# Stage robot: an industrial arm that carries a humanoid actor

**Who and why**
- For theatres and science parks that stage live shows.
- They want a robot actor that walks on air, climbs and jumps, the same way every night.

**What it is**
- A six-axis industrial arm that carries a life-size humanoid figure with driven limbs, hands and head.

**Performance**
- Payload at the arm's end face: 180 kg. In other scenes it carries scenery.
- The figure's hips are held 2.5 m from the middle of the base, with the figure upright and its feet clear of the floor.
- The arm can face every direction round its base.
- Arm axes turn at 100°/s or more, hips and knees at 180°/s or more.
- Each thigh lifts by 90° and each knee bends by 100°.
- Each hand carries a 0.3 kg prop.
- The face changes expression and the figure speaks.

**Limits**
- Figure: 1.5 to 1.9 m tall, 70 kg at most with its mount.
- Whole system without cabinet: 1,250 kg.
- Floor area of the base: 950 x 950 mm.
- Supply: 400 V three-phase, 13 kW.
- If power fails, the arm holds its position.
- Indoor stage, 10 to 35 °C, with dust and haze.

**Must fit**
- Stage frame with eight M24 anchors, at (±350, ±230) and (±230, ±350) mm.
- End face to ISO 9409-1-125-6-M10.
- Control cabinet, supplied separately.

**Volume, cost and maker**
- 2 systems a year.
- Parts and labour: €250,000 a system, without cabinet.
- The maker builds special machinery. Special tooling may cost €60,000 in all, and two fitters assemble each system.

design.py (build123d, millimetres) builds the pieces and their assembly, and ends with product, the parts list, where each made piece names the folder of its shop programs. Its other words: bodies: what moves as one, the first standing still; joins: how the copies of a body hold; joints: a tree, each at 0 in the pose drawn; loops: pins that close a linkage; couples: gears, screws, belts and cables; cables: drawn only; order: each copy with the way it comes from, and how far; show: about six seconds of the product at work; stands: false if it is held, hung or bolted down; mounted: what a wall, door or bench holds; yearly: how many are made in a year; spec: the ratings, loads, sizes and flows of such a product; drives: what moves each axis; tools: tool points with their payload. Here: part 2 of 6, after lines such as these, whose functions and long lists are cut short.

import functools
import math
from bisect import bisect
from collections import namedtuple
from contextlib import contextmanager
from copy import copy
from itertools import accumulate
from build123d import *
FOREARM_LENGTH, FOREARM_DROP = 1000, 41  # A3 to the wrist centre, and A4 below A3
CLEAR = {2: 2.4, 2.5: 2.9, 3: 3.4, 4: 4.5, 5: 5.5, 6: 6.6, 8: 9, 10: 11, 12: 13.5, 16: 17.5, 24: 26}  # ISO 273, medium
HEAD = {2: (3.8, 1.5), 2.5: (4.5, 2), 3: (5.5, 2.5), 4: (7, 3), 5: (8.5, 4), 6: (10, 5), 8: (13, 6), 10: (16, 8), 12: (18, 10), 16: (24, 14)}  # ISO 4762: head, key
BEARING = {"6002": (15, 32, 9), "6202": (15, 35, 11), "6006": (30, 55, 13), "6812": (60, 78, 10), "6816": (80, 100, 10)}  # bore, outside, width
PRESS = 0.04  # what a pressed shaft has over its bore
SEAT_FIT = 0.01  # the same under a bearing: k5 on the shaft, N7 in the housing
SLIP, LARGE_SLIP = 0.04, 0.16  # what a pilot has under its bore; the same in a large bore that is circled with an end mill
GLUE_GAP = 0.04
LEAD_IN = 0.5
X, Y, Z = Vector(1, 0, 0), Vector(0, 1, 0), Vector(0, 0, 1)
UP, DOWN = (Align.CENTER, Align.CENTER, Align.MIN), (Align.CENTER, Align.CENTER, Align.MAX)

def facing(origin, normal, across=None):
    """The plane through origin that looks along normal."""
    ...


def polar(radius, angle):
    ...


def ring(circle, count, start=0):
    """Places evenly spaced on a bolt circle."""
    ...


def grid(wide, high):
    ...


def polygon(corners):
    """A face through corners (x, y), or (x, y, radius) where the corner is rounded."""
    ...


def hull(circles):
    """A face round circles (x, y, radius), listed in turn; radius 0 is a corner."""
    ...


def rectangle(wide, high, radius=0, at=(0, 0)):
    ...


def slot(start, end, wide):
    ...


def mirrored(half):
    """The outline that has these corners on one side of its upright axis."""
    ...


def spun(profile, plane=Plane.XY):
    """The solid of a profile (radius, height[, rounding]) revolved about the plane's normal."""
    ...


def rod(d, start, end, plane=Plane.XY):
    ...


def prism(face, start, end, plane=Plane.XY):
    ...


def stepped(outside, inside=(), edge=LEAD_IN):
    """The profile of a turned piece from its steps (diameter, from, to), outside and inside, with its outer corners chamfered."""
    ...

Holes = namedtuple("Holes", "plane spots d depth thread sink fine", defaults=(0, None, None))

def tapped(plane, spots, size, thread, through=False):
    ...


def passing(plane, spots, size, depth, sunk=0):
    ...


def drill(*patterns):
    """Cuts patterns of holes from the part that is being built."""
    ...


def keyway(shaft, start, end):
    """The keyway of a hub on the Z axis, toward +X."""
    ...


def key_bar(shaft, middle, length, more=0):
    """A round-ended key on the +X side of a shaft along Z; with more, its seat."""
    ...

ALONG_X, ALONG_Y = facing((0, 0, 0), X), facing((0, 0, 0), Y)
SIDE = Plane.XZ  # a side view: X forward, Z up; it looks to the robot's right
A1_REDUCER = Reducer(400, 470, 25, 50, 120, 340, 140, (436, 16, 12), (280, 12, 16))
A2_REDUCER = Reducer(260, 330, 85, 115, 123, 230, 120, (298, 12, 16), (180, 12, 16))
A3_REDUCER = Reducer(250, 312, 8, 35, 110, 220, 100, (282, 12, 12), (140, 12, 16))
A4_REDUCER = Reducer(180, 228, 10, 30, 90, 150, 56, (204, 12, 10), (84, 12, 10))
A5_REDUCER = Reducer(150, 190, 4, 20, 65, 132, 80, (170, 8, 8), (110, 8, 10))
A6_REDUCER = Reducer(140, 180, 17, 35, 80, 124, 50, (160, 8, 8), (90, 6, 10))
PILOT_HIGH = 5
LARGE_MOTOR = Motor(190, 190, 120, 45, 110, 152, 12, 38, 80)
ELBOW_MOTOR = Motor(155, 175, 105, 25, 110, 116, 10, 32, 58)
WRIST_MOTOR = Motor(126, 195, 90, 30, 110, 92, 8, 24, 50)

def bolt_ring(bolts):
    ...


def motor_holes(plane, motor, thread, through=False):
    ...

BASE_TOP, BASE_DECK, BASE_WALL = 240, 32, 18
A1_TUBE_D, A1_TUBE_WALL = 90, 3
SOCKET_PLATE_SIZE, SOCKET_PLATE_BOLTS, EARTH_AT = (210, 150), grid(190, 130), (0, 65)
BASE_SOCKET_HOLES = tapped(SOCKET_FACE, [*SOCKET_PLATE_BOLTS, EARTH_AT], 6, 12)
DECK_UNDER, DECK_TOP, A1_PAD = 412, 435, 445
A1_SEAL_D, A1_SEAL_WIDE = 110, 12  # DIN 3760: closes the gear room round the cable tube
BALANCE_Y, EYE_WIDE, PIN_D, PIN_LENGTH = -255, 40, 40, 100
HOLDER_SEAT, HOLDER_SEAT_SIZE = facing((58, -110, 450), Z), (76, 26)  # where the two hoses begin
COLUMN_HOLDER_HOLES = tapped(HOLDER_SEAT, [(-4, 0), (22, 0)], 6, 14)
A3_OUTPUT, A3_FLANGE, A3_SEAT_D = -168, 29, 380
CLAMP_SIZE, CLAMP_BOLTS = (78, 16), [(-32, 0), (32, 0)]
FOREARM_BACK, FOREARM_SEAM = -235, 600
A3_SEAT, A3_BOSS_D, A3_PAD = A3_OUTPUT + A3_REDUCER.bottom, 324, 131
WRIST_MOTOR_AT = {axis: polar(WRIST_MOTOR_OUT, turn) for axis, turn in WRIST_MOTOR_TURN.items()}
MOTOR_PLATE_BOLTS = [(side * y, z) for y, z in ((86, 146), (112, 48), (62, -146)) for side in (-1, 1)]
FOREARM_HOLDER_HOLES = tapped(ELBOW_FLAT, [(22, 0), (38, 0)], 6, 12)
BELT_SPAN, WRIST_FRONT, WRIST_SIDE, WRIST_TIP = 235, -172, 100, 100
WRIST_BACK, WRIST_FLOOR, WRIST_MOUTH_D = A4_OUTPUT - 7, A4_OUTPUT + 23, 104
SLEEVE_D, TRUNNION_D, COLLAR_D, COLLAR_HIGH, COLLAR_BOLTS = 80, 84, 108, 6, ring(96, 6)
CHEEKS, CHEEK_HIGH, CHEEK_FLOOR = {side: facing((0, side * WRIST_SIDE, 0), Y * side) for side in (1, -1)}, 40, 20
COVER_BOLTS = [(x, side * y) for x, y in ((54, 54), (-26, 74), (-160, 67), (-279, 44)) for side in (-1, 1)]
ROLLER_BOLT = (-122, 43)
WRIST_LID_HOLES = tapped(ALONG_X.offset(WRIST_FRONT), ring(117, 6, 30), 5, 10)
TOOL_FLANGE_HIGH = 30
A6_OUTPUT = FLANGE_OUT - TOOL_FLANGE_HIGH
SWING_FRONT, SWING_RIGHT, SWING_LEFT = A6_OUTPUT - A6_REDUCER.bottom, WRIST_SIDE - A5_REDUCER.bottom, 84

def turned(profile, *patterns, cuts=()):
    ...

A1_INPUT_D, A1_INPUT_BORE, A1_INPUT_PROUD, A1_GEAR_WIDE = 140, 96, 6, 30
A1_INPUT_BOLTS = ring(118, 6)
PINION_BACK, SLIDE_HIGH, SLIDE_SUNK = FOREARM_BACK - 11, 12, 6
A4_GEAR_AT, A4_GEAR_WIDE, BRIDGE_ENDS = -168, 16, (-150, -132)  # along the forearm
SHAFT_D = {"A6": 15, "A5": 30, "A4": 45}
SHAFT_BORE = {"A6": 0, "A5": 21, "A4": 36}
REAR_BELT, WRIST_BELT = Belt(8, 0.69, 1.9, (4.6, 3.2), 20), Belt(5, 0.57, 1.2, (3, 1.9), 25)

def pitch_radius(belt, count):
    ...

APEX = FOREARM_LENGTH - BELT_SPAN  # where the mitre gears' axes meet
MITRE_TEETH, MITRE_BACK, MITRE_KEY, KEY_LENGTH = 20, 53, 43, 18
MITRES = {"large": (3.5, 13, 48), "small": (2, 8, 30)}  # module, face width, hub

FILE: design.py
SHAFT_ENDS = {"A6": (FOREARM_BACK - 8, FOREARM_LENGTH + WRIST_FRONT + 4), "A5": (-192, APEX - 28), "A4": (-154, FOREARM_SEAM - 5)}
SHAFT_KEYS = {"A6": (-221, APEX + MITRE_KEY), "A5": (-181, APEX - MITRE_KEY), "A4": (-143, FOREARM_SEAM - 20)}


def make_wrist_shaft(axis):
    with BuildPart() as shaft:
        with BuildSketch(Plane.XY.offset(SHAFT_ENDS[axis][0])):
            Circle((SHAFT_D[axis] + SEAT_FIT) / 2)
            if SHAFT_BORE[axis]:
                Circle(SHAFT_BORE[axis] / 2, mode=Mode.SUBTRACT)
        extrude(amount=SHAFT_ENDS[axis][1] - SHAFT_ENDS[axis][0])
        add([key_bar(SHAFT_D[axis], middle, KEY_LENGTH, 1) for middle in SHAFT_KEYS[axis]], mode=Mode.SUBTRACT)
    return shaft.part


# ---------------------------------------------------------------- cross shafts and their sleeves
CROSS_D, SLEEVE_IN, SLEEVE_OUT = 15, -46, CHEEK_FLOOR
PULLEY_AT, PULLEY_LONG, PULLEY_TEETH = 122, 29, 36
SLEEVE_LIP = 3
CROSS_BEARINGS = (WRIST_SIDE + SLEEVE_IN + 2, WRIST_SIDE + SLEEVE_OUT - SLEEVE_LIP - BEARING["6002"][2])
CROSS_STEPS = [(CROSS_D + SEAT_FIT, 15, CROSS_BEARINGS[0] + BEARING["6002"][2]), (19, CROSS_BEARINGS[0] + BEARING["6002"][2], CROSS_BEARINGS[1]), (CROSS_D + SEAT_FIT, CROSS_BEARINGS[1], PULLEY_AT + PULLEY_LONG)]
CROSS_KEYS = (MITRE_KEY, PULLEY_AT + PULLEY_LONG / 2)
SLEEVE_BORE = [(BEARING["6002"][1] - SEAT_FIT, SLEEVE_IN, SLEEVE_OUT - SLEEVE_LIP), (26, SLEEVE_OUT - SLEEVE_LIP, SLEEVE_OUT)]
COLLAR = (COLLAR_D, SLEEVE_OUT - COLLAR_HIGH, SLEEVE_OUT)
COLLAR_HOLES = passing(Plane.XY.offset(SLEEVE_OUT), COLLAR_BOLTS, 6, COLLAR_HIGH)
SLEEVE_STEPS = [(SLEEVE_D - SLIP, SLEEVE_IN, COLLAR[1]), COLLAR]
TRUNNION_STEPS = [(SLEEVE_D - SLIP / 2, SLEEVE_IN, SWING_LEFT - WRIST_SIDE), (TRUNNION_D - SLIP, SWING_LEFT - WRIST_SIDE, COLLAR[1]), COLLAR]  # g6 in the floating bearing
PLUG_STEPS = [(CROSS_D - GLUE_GAP, 48, WRIST_SIDE - 16), (19, WRIST_SIDE - 16, PULLEY_AT), (CROSS_D + SEAT_FIT, PULLEY_AT, PULLEY_AT + PULLEY_LONG)]  # plugs into the A5 reducer through the cheek
PLUG_KEYS = (66, CROSS_KEYS[1])


def make_keyed_shaft(steps, keys):
    return turned(stepped(steps), cuts=[key_bar(CROSS_D, middle, KEY_LENGTH, 1) for middle in keys])


def make_sleeve(steps):
    return turned(stepped(steps, SLEEVE_BORE), COLLAR_HOLES)


# ---------------------------------------------------------------- belt covers: origin on A5 in the inner face, Z outward
COVER_ENDS, COVER_HIGH, COVER_DEEP, COVER_EDGE = [(0, 0, 85), (-BELT_SPAN, 0, 70)], 17, 13, 12
COVER_ROOM = [(0, 0, 45), (-BELT_SPAN / 2, 41, 20), (-BELT_SPAN, 0, 45)]
ROLLER_D, ROLLER_HUB, ROLLER_LONG, ROLLER_THROW, ROLLER_SET = 36, 26, 30, 5, -30  # the belt's tension roller turns on an eccentric
ROLLER_HOLE = passing(Plane.XY.offset(ROLLER_LONG), [polar(-ROLLER_THROW, ROLLER_SET)], 6, ROLLER_LONG, sunk=7)
ROLLER_AT = tuple(at - off for at, off in zip(ROLLER_BOLT, ROLLER_HOLE.spots[0]))
BELT_SAG = pitch_radius(WRIST_BELT, PULLEY_TEETH) + WRIST_BELT.back + ROLLER_D / 2 + 0.05 - ROLLER_AT[1]
COVER_HOLES = passing(Plane.XY.offset(COVER_HIGH), COVER_BOLTS, 5, COVER_HIGH, sunk=11)


def make_wrist_cover():
    with BuildPart() as cover:
        extrude(hull(COVER_ENDS), COVER_HIGH)
        fillet(cover.faces().sort_by(Axis.Z)[-1].edges(), COVER_EDGE)
        extrude(hull(COVER_ROOM), COVER_DEEP, mode=Mode.SUBTRACT)
        drill(COVER_HOLES)
    return cover.part


LID_HIGH, LID_SPIGOT = 8, 4
LID_STEPS = [(WRIST_MOUTH_D - LARGE_SLIP, -LID_SPIGOT, 0), (130, 0, LID_HIGH)]
BLIND_SEAT = [(BEARING["6002"][1] - SEAT_FIT, BEARING["6002"][2]), (26, BEARING["6002"][2] + 1)]  # diameter and depth of the seat and of the relief behind it
LID_HOLES = passing(Plane.XY.offset(LID_HIGH), WRIST_LID_HOLES.spots, 5, LID_HIGH, sunk=4)


def make_wrist_lid():
    return turned(stepped(LID_STEPS), LID_HOLES, cuts=[rod(d, -LID_SPIGOT, deep - LID_SPIGOT) for d, deep in BLIND_SEAT])


# ---------------------------------------------------------------- tool flange, ISO 9409-1-125-6-M10: origin in its face
FLANGE_D, FLANGE_CIRCLE, FLANGE_CENTRE, FLANGE_DOWEL = 160, 125, 63, 10
FLANGE_BORES = [(A6_REDUCER.pilot, -TOOL_FLANGE_HIGH, PILOT_HIGH + 1 - TOOL_FLANGE_HIGH), (30, PILOT_HIGH + 1 - TOOL_FLANGE_HIGH, -8), (FLANGE_CENTRE, -8, 0)]
FLANGE_HOLES = tapped(Plane.XY, ring(FLANGE_CIRCLE, 6), 10, 18)
FLANGE_A6_HOLES = passing(Plane.XY, bolt_ring(A6_REDUCER.output_bolts), 10, TOOL_FLANGE_HIGH, sunk=12)
FLANGE_DOWEL_HOLE = Holes(Plane.XY, [polar(FLANGE_CIRCLE / 2, 270)], FLANGE_DOWEL + 0.04, 12)


def make_tool_flange():
    return turned(stepped([(FLANGE_D, -TOOL_FLANGE_HIGH, 0)], FLANGE_BORES), FLANGE_HOLES, FLANGE_A6_HOLES, FLANGE_DOWEL_HOLE)


# ---------------------------------------------------------------- motor plate: origin on A4 in the face toward the forearm, Z forward
MOTOR_PLATE_HIGH = 20
MOTOR_PLATE = [(132, 190, 70), (-132, 190, 70), (-142, -172, 60), (142, -172, 60)]
MOTOR_PLATE_BACK = facing((0, 0, -MOTOR_PLATE_HIGH), -Z, -X)
MOTOR_PLATE_HOLES = passing(MOTOR_PLATE_BACK, MOTOR_PLATE_BOLTS, 10, MOTOR_PLATE_HIGH)
MOTOR_PLATE_MOTOR_HOLES = motor_holes(facing((*WRIST_MOTOR_AT["A4"], -MOTOR_PLATE_HIGH), -Z), WRIST_MOTOR, MOTOR_PLATE_HIGH, through=True)
# The A5 and A6 motors sit on slides in a channel. Each is pulled outward until its belt is taut, and clamped by three screws in slots
SLIDE_TRAVEL, SLIDE_SLOTS = 5, [(-44, -74), (44, -74), (20, 74)]
SLIDE_OUTLINE = [(-63, -85, 6), (63, -85, 14), (63, 63, 10), (32, 63, 5), (32, 85, 8), (8, 85, 8), (8, 63, 5), (-63, 63, 10)]
SLIDE_CHANNEL = [(160, -131.1), (160, 39.3), (84, 39.3, 8), (84, 17.1, 5)]  # its right half
SLIDE_MOTOR_HOLES = motor_holes(Plane.XY.offset(SLIDE_HIGH / 2), WRIST_MOTOR, SLIDE_HIGH, through=True)
SLIDE_BOLTS = [(side * (WRIST_MOTOR_AT["A6"][0] + x), WRIST_MOTOR_AT["A6"][1] + y) for side in (1, -1) for x, y in SLIDE_SLOTS]
PLATE_SLIDE_HOLES = tapped(MOTOR_PLATE_BACK.offset(-SLIDE_SUNK), SLIDE_BOLTS, 8, MOTOR_PLATE_HIGH - SLIDE_SUNK, through=True)
# A bridge on three pillars carries the rear ends of the nested shafts against the pull of gear and belts
PILLAR_D, PILLARS, PLATE_SEAT, BRIDGE_SEAT = 16, [(72, 27), (-72, 27), (0, -76)], 3, 5
PILLAR_ENDS, PILLAR_SEAT_D = (FOREARM_BACK - PLATE_SEAT, BRIDGE_ENDS[0] + BRIDGE_SEAT), PILLAR_D + 0.1
PLATE_PILLAR_HOLES = passing(MOTOR_PLATE_BACK, PILLARS, 8, MOTOR_PLATE_HIGH, sunk=11)
BRIDGE_BACK, BRIDGE_BORE = facing((0, 0, BRIDGE_ENDS[0]), -Z, -X), 72
BRIDGE_OUTLINE = [(*PILLARS[0], 12), (0, 0, 48), (*PILLARS[1], 12), (*PILLARS[2], 12)]
BRIDGE_HOLES = tapped(BRIDGE_BACK.offset(-BRIDGE_SEAT), PILLARS, 8, BRIDGE_ENDS[1] - BRIDGE_ENDS[0] - BRIDGE_SEAT, through=True)


def make_pillar():
    return make_ring(PILLAR_D, CLEAR[8], *PILLAR_ENDS)


def make_bearing_bridge():
    _, seat, deep = BEARING["6812"]
    with BuildPart() as bridge:
        extrude(Plane.XY.offset(BRIDGE_ENDS[0]) * hull(BRIDGE_OUTLINE), BRIDGE_ENDS[1] - BRIDGE_ENDS[0])
        add([rod(BRIDGE_BORE, *BRIDGE_ENDS), rod(seat - SEAT_FIT, -deep, 0, BRIDGE_BACK)], mode=Mode.SUBTRACT)
        drill(Holes(BRIDGE_BACK, PILLARS, PILLAR_SEAT_D, BRIDGE_SEAT), BRIDGE_HOLES)
    return bridge.part


def slide_slots():
    return [slot((x - SLIDE_TRAVEL / 2, y), (x + SLIDE_TRAVEL / 2, y), CLEAR[8]) for x, y in SLIDE_SLOTS]


def make_motor_slide():
    with BuildPart() as slide:
        with BuildSketch():
            add(polygon(SLIDE_OUTLINE))
            Circle((WRIST_MOTOR.pilot + LARGE_SLIP) / 2, mode=Mode.SUBTRACT)
            add(slide_slots(), mode=Mode.SUBTRACT)
        extrude(amount=SLIDE_HIGH / 2, both=True)
        drill(SLIDE_MOTOR_HOLES)
    return slide.part


def make_motor_plate():
    with BuildPart() as plate:
        extrude(polygon(MOTOR_PLATE), -MOTOR_PLATE_HIGH)
        with Locations(*WRIST_MOTOR_AT.values()):
            Hole(WRIST_MOTOR.pilot / 2)
        for d, deep in BLIND_SEAT:
            Hole(d / 2, deep)
        add(prism(mirrored(SLIDE_CHANNEL), -SLIDE_SUNK, 0, MOTOR_PLATE_BACK), mode=Mode.SUBTRACT)
        drill(MOTOR_PLATE_HOLES, PLATE_PILLAR_HOLES, MOTOR_PLATE_MOTOR_HOLES, PLATE_SLIDE_HOLES)
        drill(Holes(Plane.XY, PILLARS, PILLAR_SEAT_D, PLATE_SEAT))
    return plate.part


# ---------------------------------------------------------------- small pieces of the arm
PIN_STEPS = [(PIN_D + 1.5 * PRESS, -PIN_LENGTH, 0), (PIN_D + 16, 0, 8)]
A1_TUBE_ENDS, TUBE_BUSH = (100, DECK_TOP + 15), (A1_TUBE_D - 2 * A1_TUBE_WALL, 78, 20, 3)
A1_TUBE_STEPS = [(A1_TUBE_D - 0.2, A1_TUBE_ENDS[0], BASE_TOP - BASE_DECK - 2), (A1_TUBE_D + 2 * PRESS, BASE_TOP - BASE_DECK, A1_TUBE_ENDS[1])]
SOCKET_PLATE_HIGH, SOCKET_AT, SOCKET_D = 4, [(-55, 0), (0, 0), (55, 0)], 32
SOCKET_PLATE_HOLES = passing(Plane.XY.offset(SOCKET_PLATE_HIGH), BASE_SOCKET_HOLES.spots, 6, SOCKET_PLATE_HIGH)
HOSE_D, HARNESS_D, CLAMP_FOOT, LINER = 36, 46, 10, 2
CLAMP_AXIS = HOSE_D / 2 + 9
CLAMP_HOLES = passing(Plane.XY.offset(CLAMP_FOOT), CLAMP_BOLTS, 6, CLAMP_FOOT)
HOLDER_EYES = {HARNESS_D: (-48, 95), HOSE_D: (-98, 125)}  # from the holder's seat
HOLDER_HOLES = passing(Plane.XY.offset(CLAMP_FOOT), COLUMN_HOLDER_HOLES.spots, 6, CLAMP_FOOT)
# The cables twist freely along A1 between two clamps: one in the tube's lower end, one in a bracket on top of the hose holder
TWIST_LENGTH, CABLE_CLAMP_LONG, CABLE_CLAMP_PLATE, CABLE_CLAMP_BORE = 600, 16, 3, 64
TWIST_ENDS = (A1_TUBE_ENDS[0] + CABLE_CLAMP_LONG, A1_TUBE_ENDS[0] + CABLE_CLAMP_LONG + TWIST_LENGTH)
ARM_CABLES = {"A3": 14, "A4": 12, "A5": 12, "A6": 12, "A1": 14, "dress": 16, "A2": 14}  # diameters
CABLE_CIRCLE = 36
CABLE_AT = dict(zip(ARM_CABLES, [(0, 0), *ring(CABLE_CIRCLE, 6)]))  # in both clamps: one on the axis, and six round it
MAST_X, MAST_WIDE, MAST_SUNK, MAST_PLAY, MAST_BOLTS = -83, 40, 2, 0.2, [(-11, 0), (11, 0)]  # the holder's top, from its seat; it sits in a groove of the bracket
MAST_TOP = Plane.XY.shift_origin((MAST_X, 0, 0)).offset(TWIST_ENDS[1] + MAST_SUNK - HOLDER_SEAT.origin.Z)
MAST_HOLES = tapped(MAST_TOP, MAST_BOLTS, 6, 14)
CABLE_BRACKET_SEAT = Plane.XY.offset(TWIST_ENDS[1])
CABLE_BRACKET_FOOT = Plane(CABLE_BRACKET_SEAT.location.inverse() * HOLDER_SEAT.location * MAST_TOP.location)
CABLE_BRACKET_HOLES = passing(CABLE_BRACKET_FOOT.offset(CABLE_CLAMP_LONG - MAST_SUNK), MAST_BOLTS, 6, CABLE_CLAMP_LONG - MAST_SUNK, sunk=6)
CABLE_BRACKET_GROOVE = CABLE_BRACKET_FOOT * rectangle(2 * MAST_WIDE, CLAMP_SIZE[1] + MAST_PLAY)


def make_balancer_pin():
    return turned(stepped(PIN_STEPS, edge=1))


def make_cable_tube():
    return turned(stepped(A1_TUBE_STEPS, [(A1_TUBE_D - 2 * A1_TUBE_WALL, *A1_TUBE_ENDS)], edge=0))


def make_socket_plate():
    with BuildPart() as plate:
        with BuildSketch():
            RectangleRounded(*SOCKET_PLATE_SIZE, 8)
            with Locations(*SOCKET_AT):
                Circle(SOCKET_D / 2 + 0.25, mode=Mode.SUBTRACT)
        extrude(amount=SOCKET_PLATE_HIGH)
        drill(SOCKET_PLATE_HOLES)
    return plate.part


def clamp_outline():
    half, waist = CLAMP_SIZE[0] / 2, HOSE_D / 2 + LINER + 3.5
    side = [(half, 0), (half, CLAMP_FOOT, 2), (waist, CLAMP_FOOT, 3), (waist, CLAMP_AXIS + waist, waist - 0.5)]
    return polygon(side + [(-x, *rest) for x, *rest in side[::-1]])


def make_hose_clamp():
    with BuildPart() as clamp:
        with BuildSketch(Plane.XZ):
            add(clamp_outline())
            with Locations((0, CLAMP_AXIS)):
                Circle(HOSE_D / 2 + LINER, mode=Mode.SUBTRACT)
        extrude(amount=CLAMP_SIZE[1] / 2, both=True)
        drill(CLAMP_HOLES)
    return clamp.part


def holder_outline():
    eyes = hull([*((*at, d / 2 + LINER + 5) for d, at in HOLDER_EYES.items()), *((MAST_X + side * MAST_WIDE / 2, MAST_TOP.origin.Z, 0) for side in (-1, 1))])
    post = polygon([(-34, 0), (30, 0), (30, CLAMP_FOOT, 2), (-14, CLAMP_FOOT, 3), (-20, 95), (-62, 85), (-34, 50, 20)])
    outline = (eyes + post).face()
    return outline.fillet_2d(10, [outline.vertices().sort_by_distance((-46, 65))[0]])


def make_hose_holder():
    with BuildPart() as holder:
        with BuildSketch(Plane.XZ):
            add(holder_outline())
            for d, at in HOLDER_EYES.items():
                with Locations(at):
                    Circle(d / 2 + LINER, mode=Mode.SUBTRACT)
        extrude(amount=CLAMP_SIZE[1] / 2, both=True)
        drill(HOLDER_HOLES, MAST_HOLES)
    return holder.part


def cable_bracket_outline():
    x, y, _ = CABLE_BRACKET_FOOT.origin
    return hull([(0, 0, CABLE_CLAMP_BORE / 2 + 6), *((x + side * (MAST_WIDE / 2 - 6), y - CLAMP_SIZE[1] / 2, 6) for side in (-1, 1))])


def make_cable_bracket():
    """Origin on A1, in the underside."""
    with BuildPart() as bracket:
        with BuildSketch():
            add(cable_bracket_outline())
            Circle(CABLE_CLAMP_BORE / 2, mode=Mode.SUBTRACT)
        extrude(amount=CABLE_CLAMP_LONG)
        chamfer(bracket.faces().sort_by(Axis.Z)[-1].edges(), LEAD_IN)
        extrude(CABLE_BRACKET_GROOVE, -MAST_SUNK, mode=Mode.SUBTRACT)
        drill(CABLE_BRACKET_HOLES)
    return bracket.part


# ================================================================ the arm's bought pieces
def make_ring(d, bore, start, end):
    return turned(stepped([(d, start, end)], [(bore, start, end)], 0))


def make_grommet(hole, bore, long, lip):
    """Fills a hole from z = 0 to -long, with a lip on the face at z = 0."""
    return turned([(bore / 2, -long, 0.6), (hole / 2, -long), (hole / 2, 0), (hole / 2 + lip, 0), (hole / 2 + lip, 0.75 * lip, 0.5 * lip), (bore / 2, 0.75 * lip, 0.6 * lip)])


def make_cable_clamp(hole, up):
    """Three bolts squeeze its rubber between two plates, against the cables and the bore. The larger plate lies on the face at z = 0; up: -1 if that looks down."""
    with BuildPart() as clamp:
        revolve(Plane.XZ * polygon(stepped([(hole + 0.3, -CABLE_CLAMP_LONG, 0), (hole + 6, 0, CABLE_CLAMP_PLATE)], edge=1)), Axis.Z)
        with BuildSketch(Plane.XY.offset(CABLE_CLAMP_PLATE)):
            with PolarLocations(hole / 2 - 5, 3, 30):
                RegularPolygon(3.5, 6, major_radius=False)
        extrude(amount=2.8)
        drill(*(Holes(Plane.XY.offset(CABLE_CLAMP_PLATE), [(x, y * up)], ARM_CABLES[name], CABLE_CLAMP_PLATE + CABLE_CLAMP_LONG) for name, (x, y) in CABLE_AT.items()))
    return clamp.part


def make_shaft_seal():
    """The open side, with its sprung lip, faces the oil at z = 0."""
    lip, rim, wide = A1_TUBE_D / 2, A1_SEAL_D / 2 + PRESS, A1_SEAL_WIDE
    return turned([(lip, 3), (lip + 1.5, 1), (lip + 4, 1), (lip + 4, wide - 3), (rim - 2.5, wide - 3), (rim - 2.5, 0), (rim, 0), (rim, wide - 1), (rim - 1, wide), (lip + 1.5, wide)])


def make_set_screw(size, length):
    with BuildPart() as screw:
        revolve(Plane.XZ * polygon([(0, -length), (size / 2 - 0.6, -length), (size / 2, 0.6 - length), (size / 2, 0), (0, 0)]), Axis.Z)
        with BuildSketch():
            RegularPolygon(size / 4, 6, major_radius=False)
        extrude(amount=-2.3, mode=Mode.SUBTRACT)
    return screw.part


def make_screw(size, length):
    head, key = HEAD[size]
    tip = min(0.12 * size, 0.6)
    with BuildPart() as screw:
        revolve(Plane.XZ * polygon([(0, -length), (size / 2 - tip, -length), (size / 2, tip - length), (size / 2, 0), (head / 2, 0), (head / 2, 0.9 * size), (head / 2 - 0.09 * size, size), (0, size)]), Axis.Z)
        with BuildSketch(Plane.XY.offset(size)):
            RegularPolygon(key / 2, 6, major_radius=False)
        extrude(amount=-0.55 * size, mode=Mode.SUBTRACT)
    return screw.part


def make_tapping_screw(size, length):
    head, high = 0.95 * size, 0.83 * size
    with BuildPart() as screw:
        revolve(Plane.XZ * polygon([(0, -length), (0.1 * size, -length), (size / 2, 0.8 * size - length), (size / 2, 0), (head, 0), (head, 0.55 * high), (0.65 * head, high), (0, high)]), Axis.Z)
        with Locations((0, 0, high)):
            with PolarLocations(0, 2, angular_range=180):
                Box(size, 0.2 * size, high, mode=Mode.SUBTRACT)
    return screw.part


def make_dowel(d, length):
    return turned(stepped([(d, 0, length)], edge=0.1 * d))


def make_bearing_ring(number, outer):
    bore, d, wide = BEARING[number]
    split = bore + 0.32 * (d - bore)
    race = lambda play: [(split + 2 * play, 0, wide / 3 - play), (split + 3 + 2 * play, wide / 3 - play, wide * 2 / 3 + play), (split + 2 * play, wide * 2 / 3 + play, wide)]
    return turned(stepped([(d, 0, wide)], race(0.05), 0.3) if outer else stepped(race(0), [(bore, 0, wide)], 0))


def make_key(shaft):
    return key_bar(shaft, 0, KEY_LENGTH)


def reducer_case_holes(r, blind=False):
    """Through the flange from the output's side, or tapped from the other."""
    spots, size, thick = bolt_ring(r.case_bolts), r.case_bolts[2], r.bottom - r.top
    return tapped(facing((0, 0, -r.bottom), -Z), spots, size, thick, through=True) if blind else passing(Plane.XY.offset(-r.top), spots, size, thick, sunk=size if r.top < 20 else 0)


def reducer_output_holes(r, through=False):
    """Tapped in the output face, or through from behind."""
    spots, size = bolt_ring(r.output_bolts), r.output_bolts[2]
    return passing(facing((0, 0, -r.length), -Z), spots, size, r.length, sunk=r.length - 100) if through else tapped(Plane.XY, spots, size, 2 * size)


# Each reducer's input: its steps outside and inside, and the keyed shaft that slides into it
A3_SLEEVE = A3_OUTPUT - A3_PAD
REDUCER_INPUTS = {"A1": ([(A1_INPUT_D - SLIP, -A1_REDUCER.length - A1_INPUT_PROUD, -100), (160, -100, -20)], [(A1_INPUT_BORE, -A1_REDUCER.length - A1_INPUT_PROUD, -20)], None),
                  "A2": ([(64, -A2_REDUCER.length, -100), (84, -100, -20)], [(LARGE_MOTOR.shaft + SLIP, -A2_REDUCER.length, -20)], LARGE_MOTOR.shaft),
                  "A3": ([(48, A3_SLEEVE + 8, A3_SLEEVE + 68), (24, A3_SLEEVE + 68, -90), (60, -90, -20)], [], ELBOW_MOTOR.shaft),
                  "A4": ([(58, -A4_REDUCER.length, -70), (66, -70, -30)], [(SHAFT_D["A4"] + SEAT_FIT + SLIP, -A4_REDUCER.length, -34), (40, -34, -30)], SHAFT_D["A4"]),
                  "A5": ([(40, -A5_REDUCER.length + 10, -12)], [(CROSS_D, -A5_REDUCER.length + 10, -16), (22, -16, -12)], CROSS_D),
                  "A6": ([(CROSS_D, 15 - A6_OUTPUT, MITRE_BACK - A6_OUTPUT), (22, MITRE_BACK - A6_OUTPUT, -60), (40, -60, -12)], [], None)}
REDUCERS = {"A1": A1_REDUCER, "A2": A2_REDUCER, "A3": A3_REDUCER, "A4": A4_REDUCER, "A5": A5_REDUCER, "A6": A6_REDUCER}
A1_INPUT_HOLES = tapped(facing((0, 0, -A1_REDUCER.length - A1_INPUT_PROUD), -Z), A1_INPUT_BOLTS, 8, 16)


def make_reducer_case(axis):
    r = REDUCERS[axis]
    steps = [(r.body, -r.length, -r.bottom), (r.flange, -r.bottom, -r.top)] + [(r.body, -r.top, -3)] * (r.top > 20)
    return turned(stepped([(d - LARGE_SLIP * (d == r.body), a, b) for d, a, b in steps], [(r.output + 1, -r.length, steps[-1][2])], 1), reducer_case_holes(r, axis == "A2"))


def make_reducer_output(axis):
    r, (outside, inside, _) = REDUCERS[axis], REDUCER_INPUTS[axis]
    bore = inside[-1][0] if inside else CROSS_D + 1
    room = [rod(d + 0.2, start - 0.1, end + 0.1) for d, start, end in outside]
    return turned(stepped([(r.output, -r.length, 0), (r.pilot - SLIP, 0, PILOT_HIGH)], [(bore, -r.length, PILOT_HIGH)]), reducer_output_holes(r, axis == "A2"), cuts=room)


def make_reducer_input(axis):
    outside, inside, shaft = REDUCER_INPUTS[axis]
    with BuildPart() as part:
        revolve(Plane.XZ * polygon(stepped(outside, inside)), Axis.Z)
        if axis == "A3":
            add([rod(shaft + SLIP, outside[0][1], outside[0][2] - 8), keyway(shaft, outside[0][1], outside[0][2] - 8)], mode=Mode.SUBTRACT)
        elif shaft:
            add(keyway(shaft, *inside[0][1:]), mode=Mode.SUBTRACT)
        elif axis == "A1":
            drill(A1_INPUT_HOLES)
        else:
            add(key_bar(CROSS_D, MITRE_KEY - A6_OUTPUT, KEY_LENGTH))
    return part.part


MOTOR_FLANGE, MOTOR_SOCKET_D = 14, 28


def motor_flange_holes(motor):
    return passing(Plane.XY.offset(MOTOR_FLANGE), grid(motor.bolts, motor.bolts), motor.thread, MOTOR_FLANGE)


def motor_sockets(motor):
    """The mouths of the power and resolver sockets."""
    return [facing((motor.square / 2 + 18, side * 20, motor.length - 30), Z) for side in (-1, 1)]


def make_motor_case(motor):
    """Origin in the flange's face; the body stands toward +Z."""
    with BuildPart() as case:
        with BuildSketch():
            RectangleRounded(motor.square, motor.square, 10)
        extrude(amount=motor.length)
        with BuildSketch(Plane.XY.offset(MOTOR_FLANGE)):
            with Locations(*grid(motor.bolts + 30, motor.bolts + 30)):
                RectangleRounded(34 + HEAD[motor.thread][0], 34 + HEAD[motor.thread][0], HEAD[motor.thread][0] / 2)
        extrude(amount=motor.length, mode=Mode.SUBTRACT)
        for seam in (0.35, 0.7):
            with BuildSketch(Plane.XY.offset(seam * motor.length)):
                Rectangle(motor.square + 4, motor.square + 4)
                Rectangle(motor.square - 3, motor.square - 3, mode=Mode.SUBTRACT)
            extrude(amount=2, mode=Mode.SUBTRACT)
        add(spun([(0, motor.length), (motor.cap / 2, motor.length), (motor.cap / 2 - 3, motor.length + motor.cap_length, 8), (0, motor.length + motor.cap_length)]))
        add(rod(motor.pilot - SLIP, -3.5, 0))
        for mouth in motor_sockets(motor):
            add([rod(MOTOR_SOCKET_D, -45, 0, mouth), prism(rectangle(24, MOTOR_SOCKET_D - 4, at=(-12, 0)), -44, -18, mouth)])
        add([rod(motor.shaft + 11 + SLIP, -4, MOTOR_FLANGE), rod(motor.shaft + 31, MOTOR_FLANGE, motor.length - 20)], mode=Mode.SUBTRACT)
        drill(motor_flange_holes(motor))
    return case.part


def make_motor_shaft(motor):
    with BuildPart() as shaft:
        revolve(Plane.XZ * polygon(stepped([(motor.shaft, -motor.shaft_length, -3), (motor.shaft + 11, -3, MOTOR_FLANGE + SLIP), (motor.shaft + 30, MOTOR_FLANGE + SLIP, motor.length - 20 - SLIP)])), Axis.Z)
        add(key_bar(motor.shaft, 22 - motor.shaft_length, 34))
    return shaft.part


def set_screw_hole(kind, shaft=CROSS_D):
    """M5, opposite the keyway, from a hub's rim into its bore."""
    hub, at = SET_SCREW_AT[kind]
    return tapped(facing((-hub / 2, 0, at), -X), [(0, 0)], 5, (hub - shaft) / 2 + 0.5, through=True)


SET_SCREW_AT = {"large": (MITRES["large"][2], 46.5), "small": (MITRES["small"][2], 30), "pulley": (2 * pitch_radius(WRIST_BELT, PULLEY_TEETH), 22)}  # the hub's diameter, and the place along it

def make_mitre_gear(size, shaft):
    """Origin at the cone's apex, hub toward +Z, a tooth and the keyway on +X."""
    module, wide, hub = MITRES[size]
    radius = module * MITRE_TEETH / 2
    toe, slant = 1 - wide / (radius * math.sqrt(2)), math.sqrt(0.5)
    on_heel = lambda high, side=0: Vector(radius + high * slant, side, radius - high * slant)
    flank = [(-1.4 * module, 0.86 * module), (-0.5 * module, 0.85 * module), (0, 0.72 * module), (0.5 * module, 0.54 * module), (module, 0.31 * module)]
    heel = [on_heel(high, side * half) for side in (-1, 1) for high, half in flank[::-side]]
    tooth = Solid.make_loft([Wire.make_polygon([p * k for p in heel]) for k in (toe, 1)], ruled=True)
    root, back = on_heel(-1.25 * module), on_heel(-1.9 * module)
    with BuildPart() as wheel:
        revolve(Plane.XZ * polygon([(shaft / 2, root.Z * toe), (root.X * toe, root.Z * toe), (root.X, root.Z), (back.X, back.Z), (hub / 2, back.Z), (hub / 2, MITRE_BACK), (shaft / 2, MITRE_BACK)]), Axis.Z)
        add([tooth.rotate(Axis.Z, 360 * k / MITRE_TEETH) for k in range(MITRE_TEETH)])
        add(keyway(shaft, 0, MITRE_BACK), mode=Mode.SUBTRACT)
        drill(set_screw_hole(size, shaft))
    return wheel.part


CROSS_TURN = 180 / MITRE_TEETH  # how the cross shafts stand, so that a gap meets a tooth


def make_pulley():
    flange, rim = (PULLEY_LONG - WRIST_BELT.wide) / 2 - 0.5, pitch_radius(WRIST_BELT, PULLEY_TEETH) - WRIST_BELT.land
    with BuildPart() as pulley:
        with BuildSketch():
            Circle(rim)
            with PolarLocations(rim, PULLEY_TEETH):
                Rectangle(2 * WRIST_BELT.tooth[1] + 0.5, WRIST_BELT.tooth[0] + 0.3, mode=Mode.SUBTRACT)
        extrude(amount=PULLEY_LONG)
        with Locations((0, 0, 0), (0, 0, PULLEY_LONG - flange)):
            Cylinder(rim + 3.5, flange, align=UP)
        Hole(CROSS_D / 2)
        add(keyway(CROSS_D, 0, PULLEY_LONG), mode=Mode.SUBTRACT)
        drill(set_screw_hole("pulley"))
    return pulley.part


def make_roller_hub():
    return turned(stepped([(ROLLER_HUB + 4, 0, 2.5), (ROLLER_HUB, 2.5, ROLLER_LONG)]), ROLLER_HOLE, Holes(ROLLER_HOLE.plane, [polar(8, ROLLER_SET)], 4, 6))


def make_belt(belt, teeth_here, teeth_there, span, turn, sag=0):
    """Round a pulley on the Z axis and one at -span along X; a tooth lies at the angle turn on the first. A roller presses the run on +Y in by sag."""
    here, there = pitch_radius(belt, teeth_here), pitch_radius(belt, teeth_there)
    leave = math.pi / 2 + math.asin((here - there) / span)
    runs = list(accumulate([here * leave, span * math.sin(leave), there * (math.pi - leave)]))

    def along(run, out):
        run = (run + runs[2]) % (2 * runs[2]) - runs[2]
        far = abs(run)
        angle = min(far, runs[0]) / here + max(far - runs[1], 0) / there
        share = min(max((far - runs[0]) / (runs[1] - runs[0]), 0), 1)
        radius = here + (there - here) * share + out - belt.land
        return radius * math.cos(angle) - span * share, math.copysign(radius * math.sin(angle), run) - sag * (1 - abs(2 * share - 1)) * (run > 0)

    count, (wide, high) = round(2 * runs[2] / belt.pitch), belt.tooth
    tooth = [(-wide / 2, 0.04), (-wide / 4, -high), (wide / 4, -high), (wide / 2, 0.04)]
    with BuildPart() as part:
        with BuildSketch():
            add(hull([(0, 0, here + belt.back), (-span, 0, there + belt.back)]))
            if sag:
                add(polygon([(4, here + belt.back + 0.3), (-span - 4, here + belt.back + 0.3), (-span / 2, here + belt.back - sag)]), mode=Mode.SUBTRACT)
            add(polygon([along(math.radians(turn) * here + 2 * runs[2] * k / count + run, out) for k in range(count) for run, out in tooth]), mode=Mode.SUBTRACT)
        extrude(amount=belt.wide)
    return part.part


# The counterbalance: origin on the eye, X from the cylinder toward the rod
CYLINDER_D, CYLINDER_LENGTH, ROD_D, ROD_LENGTH = 80, 410, 40, 500
ACCUMULATOR_R, ACCUMULATOR_AT, ACCUMULATOR_ENDS = 60, 104, (110, 280)


def make_balancer_cylinder():
    start, end = ACCUMULATOR_ENDS
    with BuildPart() as cylinder:
        add(spun(stepped([(124, -EYE_WIDE / 2, EYE_WIDE / 2)], edge=4), ALONG_Y))
        add(spun(stepped([(EYE_WIDE - 2, 40, 70), (CYLINDER_D, 70, 295), (104, 295, 375), (66, 375, CYLINDER_LENGTH)], edge=3), ALONG_X))
        with Locations((335, 0, 0)):
            Box(46, 56, 2 * ACCUMULATOR_AT + 50)
        for side in (-1, 1):
            add(spun([(0, start - 14), (13, start - 14), (13, start), (ACCUMULATOR_R, start + 8, 50), (ACCUMULATOR_R, end - 8, 50), (22, end), (22, 320), (0, 320)], facing((0, 0, side * ACCUMULATOR_AT), X)))
        add(spun(stepped([(56, -48, -20)], edge=3), facing((335, 0, 72), Y)))
        add([rod(ROD_D + 0.1, 80, CYLINDER_LENGTH, ALONG_X), rod(PIN_D + 0.14, -50, 50, ALONG_Y)], mode=Mode.SUBTRACT)
    return cylinder.part


def make_balancer_rod():
    with BuildPart() as part:
        add([spun(stepped([(84, -EYE_WIDE / 2 - 1, EYE_WIDE / 2 + 1)], edge=3), ALONG_Y), rod(ROD_D, -ROD_LENGTH, -25, ALONG_X)])
        add(rod(PIN_D + 0.14, -50, 50, ALONG_Y), mode=Mode.SUBTRACT)
    return part.part


def make_base_socket():
    with BuildPart() as socket:
        revolve(Plane.XZ * polygon(stepped([(SOCKET_D, -30, 0), (46, 0, 5), (40, 5, 28)])), Axis.Z)
        with Locations((0, 0, 28)):
            Hole(16, 18)
        with Locations((16, 0, 19)):
            Box(4, 4, 18)
    return socket.part


def make_socket_nut():
    with BuildPart() as nut:
        with BuildSketch():
            RegularPolygon(20, 6, major_radius=False, rotation=30)
            Circle(SOCKET_D / 2, mode=Mode.SUBTRACT)
        extrude(amount=-6)
    return nut.part


def make_earth_lug():
    with BuildPart() as lug:
        extrude(hull([(0, 0, 5.5), (12, 0, 3.4)]), 2)
        add(rod(6.8, 11.5, 20.5, facing((0, 0, 3.4), X)))
        Hole(3.2)
    return lug.part


def make_oil_plug():
    with BuildPart() as plug:
        revolve(Plane.XZ * polygon(stepped([(16, -12, 0), (21, 0, 3)])), Axis.Z)
        with BuildSketch(Plane.XY.offset(3)):
            RegularPolygon(4, 6, major_radius=False)
        extrude(amount=-7.5, mode=Mode.SUBTRACT)
    return plug.part


# ================================================================ the figure's joint module
# Hips, knees and waist share it. Origin in the output's face; Z looks at the driven frame.
MODULE_SEAT, MODULE_FLANGE_D, MODULE_FLANGE = -11, 95, 8
MODULE_BOSS_D, MODULE_BODY_D, MODULE_BODY_END, MODULE_INPUT_D, MODULE_INPUT_END = 66, 74, -44.5, 34, -50.5
MODULE_BOLTS, MODULE_RATIO = ring(86, 6, 30), 100
HOUSING_D, HOUSING_FRONT, HOUSING_BACK = 84, MODULE_SEAT - MODULE_FLANGE, -68
STATOR_D, STATOR_BORE, STATOR_AT, STATOR_STACK, WINDING = 70, 51, -60.5, 10, 5
ROTOR_D, ROTOR_BORE, ROTOR_LONG = 49.8, 40, 14
ROTOR_AT = STATOR_AT + (STATOR_STACK - ROTOR_LONG) / 2
HUB_END, HUB_WEB, INPUT_BORE, JOINT_TUBE = -65, 4, 21, (16, 13)
DRIVER_D, BOARD_HIGH, DRIVER_HOLE_D = 75, 1.6, 18
PHASE_X, PHASE_Y = 20.5, (14.3, 2.7, -8.9)  # where the stator's three leads are soldered into the board
CAP_HIGH, CAP_BOLTS, CAP_PLUGS, CAP_WINDOW = 10, ring(77, 3, 180), [(0, 24), (0, -24)], (20, 13)

# An output: diameter, pilot, bolt circle, thread and its length
Output = namedtuple("Output", "d pilot circle thread deep")
MODULE_OUTPUT = Output(58, 25, 44, 5, 10)
SPIGOT_HIGH, SHEET_PLAY = 2, 0.4

MODULE_FLANGE_HOLES = passing(Plane.XY.offset(MODULE_SEAT), MODULE_BOLTS, 4, MODULE_FLANGE)
HOUSING_FLANGE_HOLES = tapped(Plane.XY.offset(HOUSING_FRONT), MODULE_BOLTS, 4, MODULE_FLANGE + 1.5)
MODULE_BACK = facing((0, 0, HOUSING_BACK), -Z)
HOUSING_CAP_HOLES = tapped(MODULE_BACK, CAP_BOLTS, 3, 7)
CAP_HOLES = passing(MODULE_BACK.offset(CAP_HIGH), CAP_BOLTS, 3, CAP_HIGH)
INPUT_BOLTS = ring(27.5, 3)
INPUT_HOLES = tapped(facing((0, 0, MODULE_INPUT_END), -Z), INPUT_BOLTS, 3, 7)
HUB_HOLES = passing(facing((0, 0, MODULE_INPUT_END - HUB_WEB), -Z), INPUT_BOLTS, 3, HUB_WEB)
HOUSING_STEPS = [(HOUSING_D, HOUSING_BACK, HOUSING_FRONT - MODULE_FLANGE), (MODULE_FLANGE_D, HOUSING_FRONT - MODULE_FLANGE, HOUSING_FRONT)]
HOUSING_BORES = [(STATOR_D - 3, HOUSING_BACK, STATOR_AT), (STATOR_D + GLUE_GAP, STATOR_AT, MODULE_BODY_END - 1), (MODULE_BODY_D, MODULE_BODY_END - 1, HOUSING_FRONT)]
HUB_STEPS = [(ROTOR_BORE - GLUE_GAP, HUB_END, ROTOR_AT + ROTOR_LONG), (44, ROTOR_AT + ROTOR_LONG, MODULE_BODY_END - 2)]
HUB_BORES = [(MODULE_INPUT_D, HUB_END, MODULE_INPUT_END - HUB_WEB), (INPUT_BORE, MODULE_INPUT_END - HUB_WEB, MODULE_INPUT_END), (MODULE_INPUT_D, MODULE_INPUT_END, MODULE_BODY_END - 2)]
JOINT_TUBE_ENDS = (HOUSING_BACK - 4, -8)
WAVE_STEPS = [(MODULE_INPUT_D - SLIP, MODULE_INPUT_END, -40), (48, -40, -23), (28, -23, -19)]


def output_holes(output):
    return tapped(Plane.XY, ring(output.circle, 4, 45), output.thread, output.deep)


def make_wave_case():
    steps = [(MODULE_BODY_D - SLIP, MODULE_BODY_END, HOUSING_FRONT), (MODULE_FLANGE_D, HOUSING_FRONT, MODULE_SEAT), (MODULE_BOSS_D, MODULE_SEAT, -2)]
    return turned(stepped(steps, [(MODULE_INPUT_D + 0.1, MODULE_BODY_END, -40.1), (48.2, -40.1, -22.1), (MODULE_OUTPUT.d + 0.1, -22.1, -2)]), MODULE_FLANGE_HOLES)


def make_wave_output():
    bores = [(28.2, -22, -18.9), (JOINT_TUBE[0], -18.9, JOINT_TUBE_ENDS[1]), (JOINT_TUBE[1], JOINT_TUBE_ENDS[1], SPIGOT_HIGH)]
    return turned(stepped([(MODULE_OUTPUT.d, -22, 0), (MODULE_OUTPUT.pilot, 0, SPIGOT_HIGH)], bores), output_holes(MODULE_OUTPUT))


def make_wave_generator():
    return turned(stepped(WAVE_STEPS, [(INPUT_BORE, MODULE_INPUT_END, WAVE_STEPS[-1][2])]), INPUT_HOLES)


def make_joint_housing():
    return turned(stepped(HOUSING_STEPS, HOUSING_BORES), HOUSING_FLANGE_HOLES, HOUSING_CAP_HOLES)


def make_rotor_hub():
    return turned(stepped(HUB_STEPS, HUB_BORES, 0.3), HUB_HOLES)


def make_joint_tube():
    return turned(stepped([(JOINT_TUBE[0] + PRESS, *JOINT_TUBE_ENDS)], [(JOINT_TUBE[1], *JOINT_TUBE_ENDS)], 0.3))


def make_stator():
    start, end = STATOR_AT, STATOR_AT + STATOR_STACK
    return turned(stepped([(STATOR_D - 5, start - WINDING, start), (STATOR_D, start, end), (STATOR_D - 5, end, end + WINDING)], [(STATOR_BORE, start - WINDING, end + WINDING)], 0))


def make_driver_board():
    with BuildPart() as board:
        with BuildSketch():
            Circle(DRIVER_D / 2)
            Circle(DRIVER_HOLE_D / 2, mode=Mode.SUBTRACT)
            with Locations(*CAP_BOLTS):
                Circle(CLEAR[3] / 2, mode=Mode.SUBTRACT)
        extrude(amount=BOARD_HIGH)
    return board.part


def make_joint_cap():
    """Clamps the board on the housing; Z points away from the joint."""
    with BuildPart() as cap:
        Cylinder(HOUSING_D / 2, CAP_HIGH, align=UP)
        chamfer(cap.edges().sort_by(Axis.Z)[-1], 1)
        add([rod(DRIVER_D + 0.5, 0, BOARD_HIGH), rod(70, 0, CAP_HIGH - 2), rod(DRIVER_HOLE_D, 0, CAP_HIGH)], mode=Mode.SUBTRACT)
        add([prism(rectangle(*CAP_WINDOW, 2, at), 0, CAP_HIGH) for at in CAP_PLUGS], mode=Mode.SUBTRACT)
        drill(CAP_HOLES._replace(plane=Plane.XY.offset(CAP_HIGH)))
    return cap.part


# ---------------------------------------------------------------- bought servo actuators
# Origin in the output's face. An actuator: case diameter and length, how far the output stands out, the case's bolt circle and thread, its output,
# the bus sockets in its side (angle, height over the back) and in its back (x, y), and the bore of a hollow shaft
Actuator = namedtuple("Actuator", "d length proud circle thread output beside behind bore", defaults=((), 0))
SHOULDER_SERVO = Actuator(66, 50, 10, 56, 4, Output(44, 16, 32, 4, 8), (), ((24, 0), (-24, 0)), 9)
SPREAD_SERVO = SHOULDER_SERVO._replace(beside=((0, 30), (135, 30), (-135, 30)), behind=(), bore=0)
SMALL_SERVO = Actuator(52, 40, 9, 44, 3, Output(34, 12, 24, 3, 8), ((0, 9), (180, 9)))
ROLL_SERVO = Actuator(28, 80, 7, 23, 2, Output(18, 6, 13, 2.5, 6), ((180, 9),), ((0, 0),))
WRIST_SERVO = Actuator(34, 32, 4, 27, 2.5, Output(19, 6, 13, 2.5, 6), ((0, 9), (180, 9)))
SERVO_SOCKET, PIVOT_D = (10, 6, 4), 6


def servo_back(servo):
    return facing((0, 0, -servo.proud - servo.length), -Z)


def servo_holes(servo):
    """Tapped in both faces; the smallest is bolted right through."""
    front, spots = Plane.XY.offset(-servo.proud), ring(servo.circle, 4, 45)
    if servo is WRIST_SERVO:
        return [passing(front, spots, servo.thread, servo.length, sunk=5.8)]
    return [tapped(plane, spots, servo.thread, 8) for plane in (front, servo_back(servo))]


def servo_sockets(servo):
    """The floors of the bus sockets."""
    back = servo_back(servo).origin.Z
    return [*(facing((*polar(servo.d / 2 - SERVO_SOCKET[2], angle), back + high), Vector(*polar(1, angle)), Vector(*polar(1, angle + 90))) for angle, high in servo.beside),
            *(facing((*at, back + SERVO_SOCKET[2]), -Z, Y) for at in servo.behind)]


def make_servo_case(servo):
    back, band = -servo.proud - servo.length, -servo.proud - 0.28 * servo.length
    steps = [(servo.output.pilot, back - SPIGOT_HIGH, back)] * (servo is not ROLL_SERVO) + [(servo.d, back, band - 1), (servo.d - 0.6, band - 1, band), (servo.d, band, -servo.proud)]
    sockets = [prism(rectangle(*SERVO_SOCKET[:2]), 0, 8, floor) for floor in servo_sockets(servo)]
    bores = [rod(PIVOT_D + 0.06, back - SPIGOT_HIGH, back + 8)] if servo is SMALL_SERVO else [rod(servo.bore, back - SPIGOT_HIGH, 0)] if servo.bore else []
    return turned(stepped(steps), *servo_holes(servo), cuts=[rod(servo.output.d + 0.1, -servo.proud - 10.1, 0), *sockets, *bores])


def make_servo_output(servo):
    steps = [(servo.output.d, -servo.proud - 10, 0), (servo.output.pilot, 0, SPIGOT_HIGH)]
    return turned(stepped(steps, [(servo.bore, -servo.proud - 10, SPIGOT_HIGH)] * bool(servo.bore)), output_holes(servo.output))


# ---------------------------------------------------------------- the two upright actuators beside the waist
# Origin in the output's face; the motor points along +X from its right-angle gear head.
GEAR_HEAD, GEAR_HEAD_ENDS, WAIST_MOTOR_D, WAIST_MOTOR_END = 56, (-56, -12), 40, 104
WAIST_OUTPUT = Output(42, 16, 30, 5, 14)
WAIST_MOTOR_AXIS, GEAR_HEAD_BACK = facing((0, 0, GEAR_HEAD_ENDS[0] + WAIST_MOTOR_D / 2 + 1), X), facing((0, 0, GEAR_HEAD_ENDS[0]), -Z)
GEAR_HEAD_HOLES = passing(GEAR_HEAD_BACK, grid(42, 42), 5, GEAR_HEAD_ENDS[1] - GEAR_HEAD_ENDS[0], sunk=8)
WAIST_OUTPUT_HOLES = passing(GEAR_HEAD_BACK, ring(WAIST_OUTPUT.circle, 8), WAIST_OUTPUT.thread, -GEAR_HEAD_ENDS[0], sunk=17)


def make_waist_actuator():
    half, end = GEAR_HEAD / 2, WAIST_MOTOR_END
    with BuildPart() as case:
        extrude(Plane.XY.offset(GEAR_HEAD_ENDS[0]) * rectangle(GEAR_HEAD, GEAR_HEAD, 8), GEAR_HEAD_ENDS[1] - GEAR_HEAD_ENDS[0])
        add(spun(stepped([(WAIST_MOTOR_D, half - 2, 50), (WAIST_MOTOR_D - 6, 50, 54), (WAIST_MOTOR_D, 54, end - 14), (WAIST_MOTOR_D - 8, end - 14, end)], edge=1), WAIST_MOTOR_AXIS))
        add([rod(WAIST_OUTPUT.d + 0.1, GEAR_HEAD_ENDS[0], 0), prism(rectangle(24, 8), end - SERVO_SOCKET[2], end, WAIST_MOTOR_AXIS)], mode=Mode.SUBTRACT)
        drill(GEAR_HEAD_HOLES)
    return case.part


def make_waist_output():
    return turned(stepped([(WAIST_OUTPUT.d, GEAR_HEAD_ENDS[0], 0), (WAIST_OUTPUT.pilot, 0, SPIGOT_HIGH)]), WAIST_OUTPUT_HOLES)


# ================================================================ the figure's frames
# The light frames at the ends of the limbs are bent from sheet. Such a frame is a flat base leg and flanges that are bent square to it. A leg's outline ends where its bend begins.
Leg = namedtuple("Leg", "plane outline")
Sheet = namedtuple("Sheet", "thick legs holes")
HEAVY, LIGHT = 5, 4
BEND = {HEAVY: 7.5, LIGHT: 6}  # inside radius
RING_R = 49  # a lug that carries a joint module
LUG_R = 31  # a lug on a joint module's output


def leg(normal, low, thick, outline, *windows):
    """The leg that lies from low along X, Y or Z; its outline is drawn in the two other coordinates."""
    plane = Plane.YZ.offset(low) if normal is X else Plane.XZ.offset(-low - thick) if normal is Y else Plane.XY.offset(low)
    return Leg(plane, (outline.cut(*windows) if windows else outline).face())


def lug(at, radius, *corners):
    return hull([(*at, radius), *((*corner, 0)[:3] for corner in corners)])


def bend_of(sheet, flange):
    """Where a flange's bend ends: the two ends of its edge in the middle of the sheet, the way out along the flange, and the way back into the base."""
    middle, base = flange.plane.offset(sheet.thick / 2), sheet.legs[0].plane.offset(sheet.thick / 2)
    corners = [middle.from_local_coords(tuple(v)) for v in flange.outline.outer_wire().vertices()]
    high = [base.to_local_coords(corner).Z for corner in corners]
    start, end = (corner for corner, h in zip(corners, high) if abs(abs(h) - BEND[sheet.thick] - sheet.thick / 2) < 1e-4)
    inside = middle.to_local_coords(base.from_local_coords(sheet.legs[0].outline.center())).Z
    return start, end, base.z_dir * math.copysign(1, high[0]), middle.z_dir * math.copysign(1, inside)


def make_frame(name):
    sheet = FRAMES[name]
    with BuildPart() as frame:
        for flat in sheet.legs:
            extrude(flat.plane * flat.outline, sheet.thick, flat.plane.z_dir)
        for flange in sheet.legs[1:]:
            start, end, out, back = bend_of(sheet, flange)
            half = back * sheet.thick / 2
            edge = Face(Wire.make_polygon([start - half, end - half, end + half, start + half]))
            revolve(edge, Axis(start + back * (BEND[sheet.thick] + sheet.thick / 2), back.cross(out)), 90)
        drill(*sheet.holes)
    return frame.part


# The frames of trunk, hips, thighs, arms and neck are milled from aluminium: plates, or billets with two or three walls. Their screw heads are sunk.
# A recess: its plane, which looks out of the metal, outline and depth. side_view: what is left standing, seen along Y.
Wall = namedtuple("Wall", "plane outline thick")
Recess = namedtuple("Recess", "plane outline deep")
Milled = namedtuple("Milled", "walls holes recesses side_view", defaults=((), None))
PLATE, RING_PLATE, ARM_PLATE, SMALL_PLATE = 10, 9, 8, 7
LET_IN, LET_IN_PLAY, LIP = 2, 0.2, 1.5  # a plate's edge sits in a groove of the next, which stands over it by a lip


def wall_of(normal, low, thick, outline, *windows):
    return Wall(*leg(normal, low, thick, outline, *windows), thick)


def between(x0, x1, y0, y1, radius=0):
    return rectangle(abs(x1 - x0), abs(y1 - y0), radius, ((x0 + x1) / 2, (y0 + y1) / 2))


def groove(plane, x0, x1, y0, y1):
    return Recess(plane, between(min(x0, x1) - LET_IN_PLAY / 2, max(x0, x1) + LET_IN_PLAY / 2, y0 - LET_IN_PLAY / 2, y1 + LET_IN_PLAY / 2, 3.5), LET_IN)


def edge_screws(top, spots, size, thick, thread):
    """Sunk holes through a plate, and the threads in the edge that it is screwed to."""
    return passing(top, spots, size, thick, sunk=thick - LIGHT), tapped(top.offset(-thick), spots, size, thread)


def make_milled(name):
    frame = MILLED[name]
    with BuildPart() as part:
        for wall in frame.walls:
            extrude(wall.plane * wall.outline, wall.thick, wall.plane.z_dir)
        if frame.side_view:
            extrude(SIDE * frame.side_view, 100, both=True, mode=Mode.INTERSECT)
        for recess in frame.recesses:
            extrude(recess.plane * recess.outline, recess.deep, -recess.plane.z_dir, mode=Mode.SUBTRACT)
        drill(*frame.holes)
    return part.part


def seat_holes(top, spots, size, pilot, thick, grip=None):
    """grip: what is left under sunk heads."""
    return [passing(top, spots, size, thick, sunk=thick - (grip or thick)), Holes(top, [(0, 0)], pilot + SHEET_PLAY, thick)]


def on_module(seat, thick=RING_PLATE):
    """The holes of the lug that carries the module whose output lies at seat."""
    return seat_holes(seat.offset(MODULE_SEAT + thick), MODULE_BOLTS, 4, MODULE_BOSS_D, thick, HEAVY)


def on_output(face, output=MODULE_OUTPUT, thick=PLATE, grip=None):
    return seat_holes(face.offset(thick), ring(output.circle, 4, 45), output.thread, output.pilot, thick, HEAVY if output is MODULE_OUTPUT else grip)


def on_servo(seat, servo, thick, grip=None, front=False):
    """The holes of the lug that carries a servo by its back, or by its front."""
    top = seat.offset(thick - servo.proud) if front else facing(seat.offset(-servo.proud - servo.length - thick).origin, -seat.z_dir)
    return seat_holes(top, ring(servo.circle, 4, 45), servo.thread, servo.output.d if front else servo.output.pilot, thick, grip)


def both_sides(*spots):
    return [(side * y, z) for y, z in spots for side in (1, -1)]


# ---------------------------------------------------------------- axes of the figure
HIP_Y, THIGH_LENGTH, SHIN_LENGTH, ANKLE_DROP, SOLE = 105, 370, 335, 20, -66
WAIST_ROLL_Z, WAIST_PITCH_Z = 200, 103  # above the hips, and above the roll axis
SHOULDER_Y, SHOULDER_Z, UPPER_ARM_LENGTH, LOWER_ARM_LENGTH = 156, 259, 260, 210  # from the waist's pitch axis
NECK_PITCH_Z, NECK_ROLL_Z = 348, 88
PELVIS_OUT, PELVIS_DROP = 235, 62  # the hips' middle from the tool flange
HEAVY_R, LIGHT_R = BEND[HEAVY], BEND[LIGHT]
REACH = MODULE_FLANGE_D / 2 + 1  # from a module's axis to the bend beside it
CORNER = REACH + HEAVY_R  # and on to the inner face of the next leg
OUTER = CORNER + PLATE
FRAMES, MILLED = {}, {}

# ---------------------------------------------------------------- the holder that leads both hoses over the arm's elbow: origin in its seat on the A3 boss
ELBOW_EYES, EYE_LINER, ELBOW_HALF = {HARNESS_D: (0, 68), HOSE_D: (26, 112)}, 2.5, 16
ELBOW_HOLDER_HOLES = passing(Plane.XY.offset(HEAVY), FOREARM_HOLDER_HOLES.spots, 6, HEAVY)
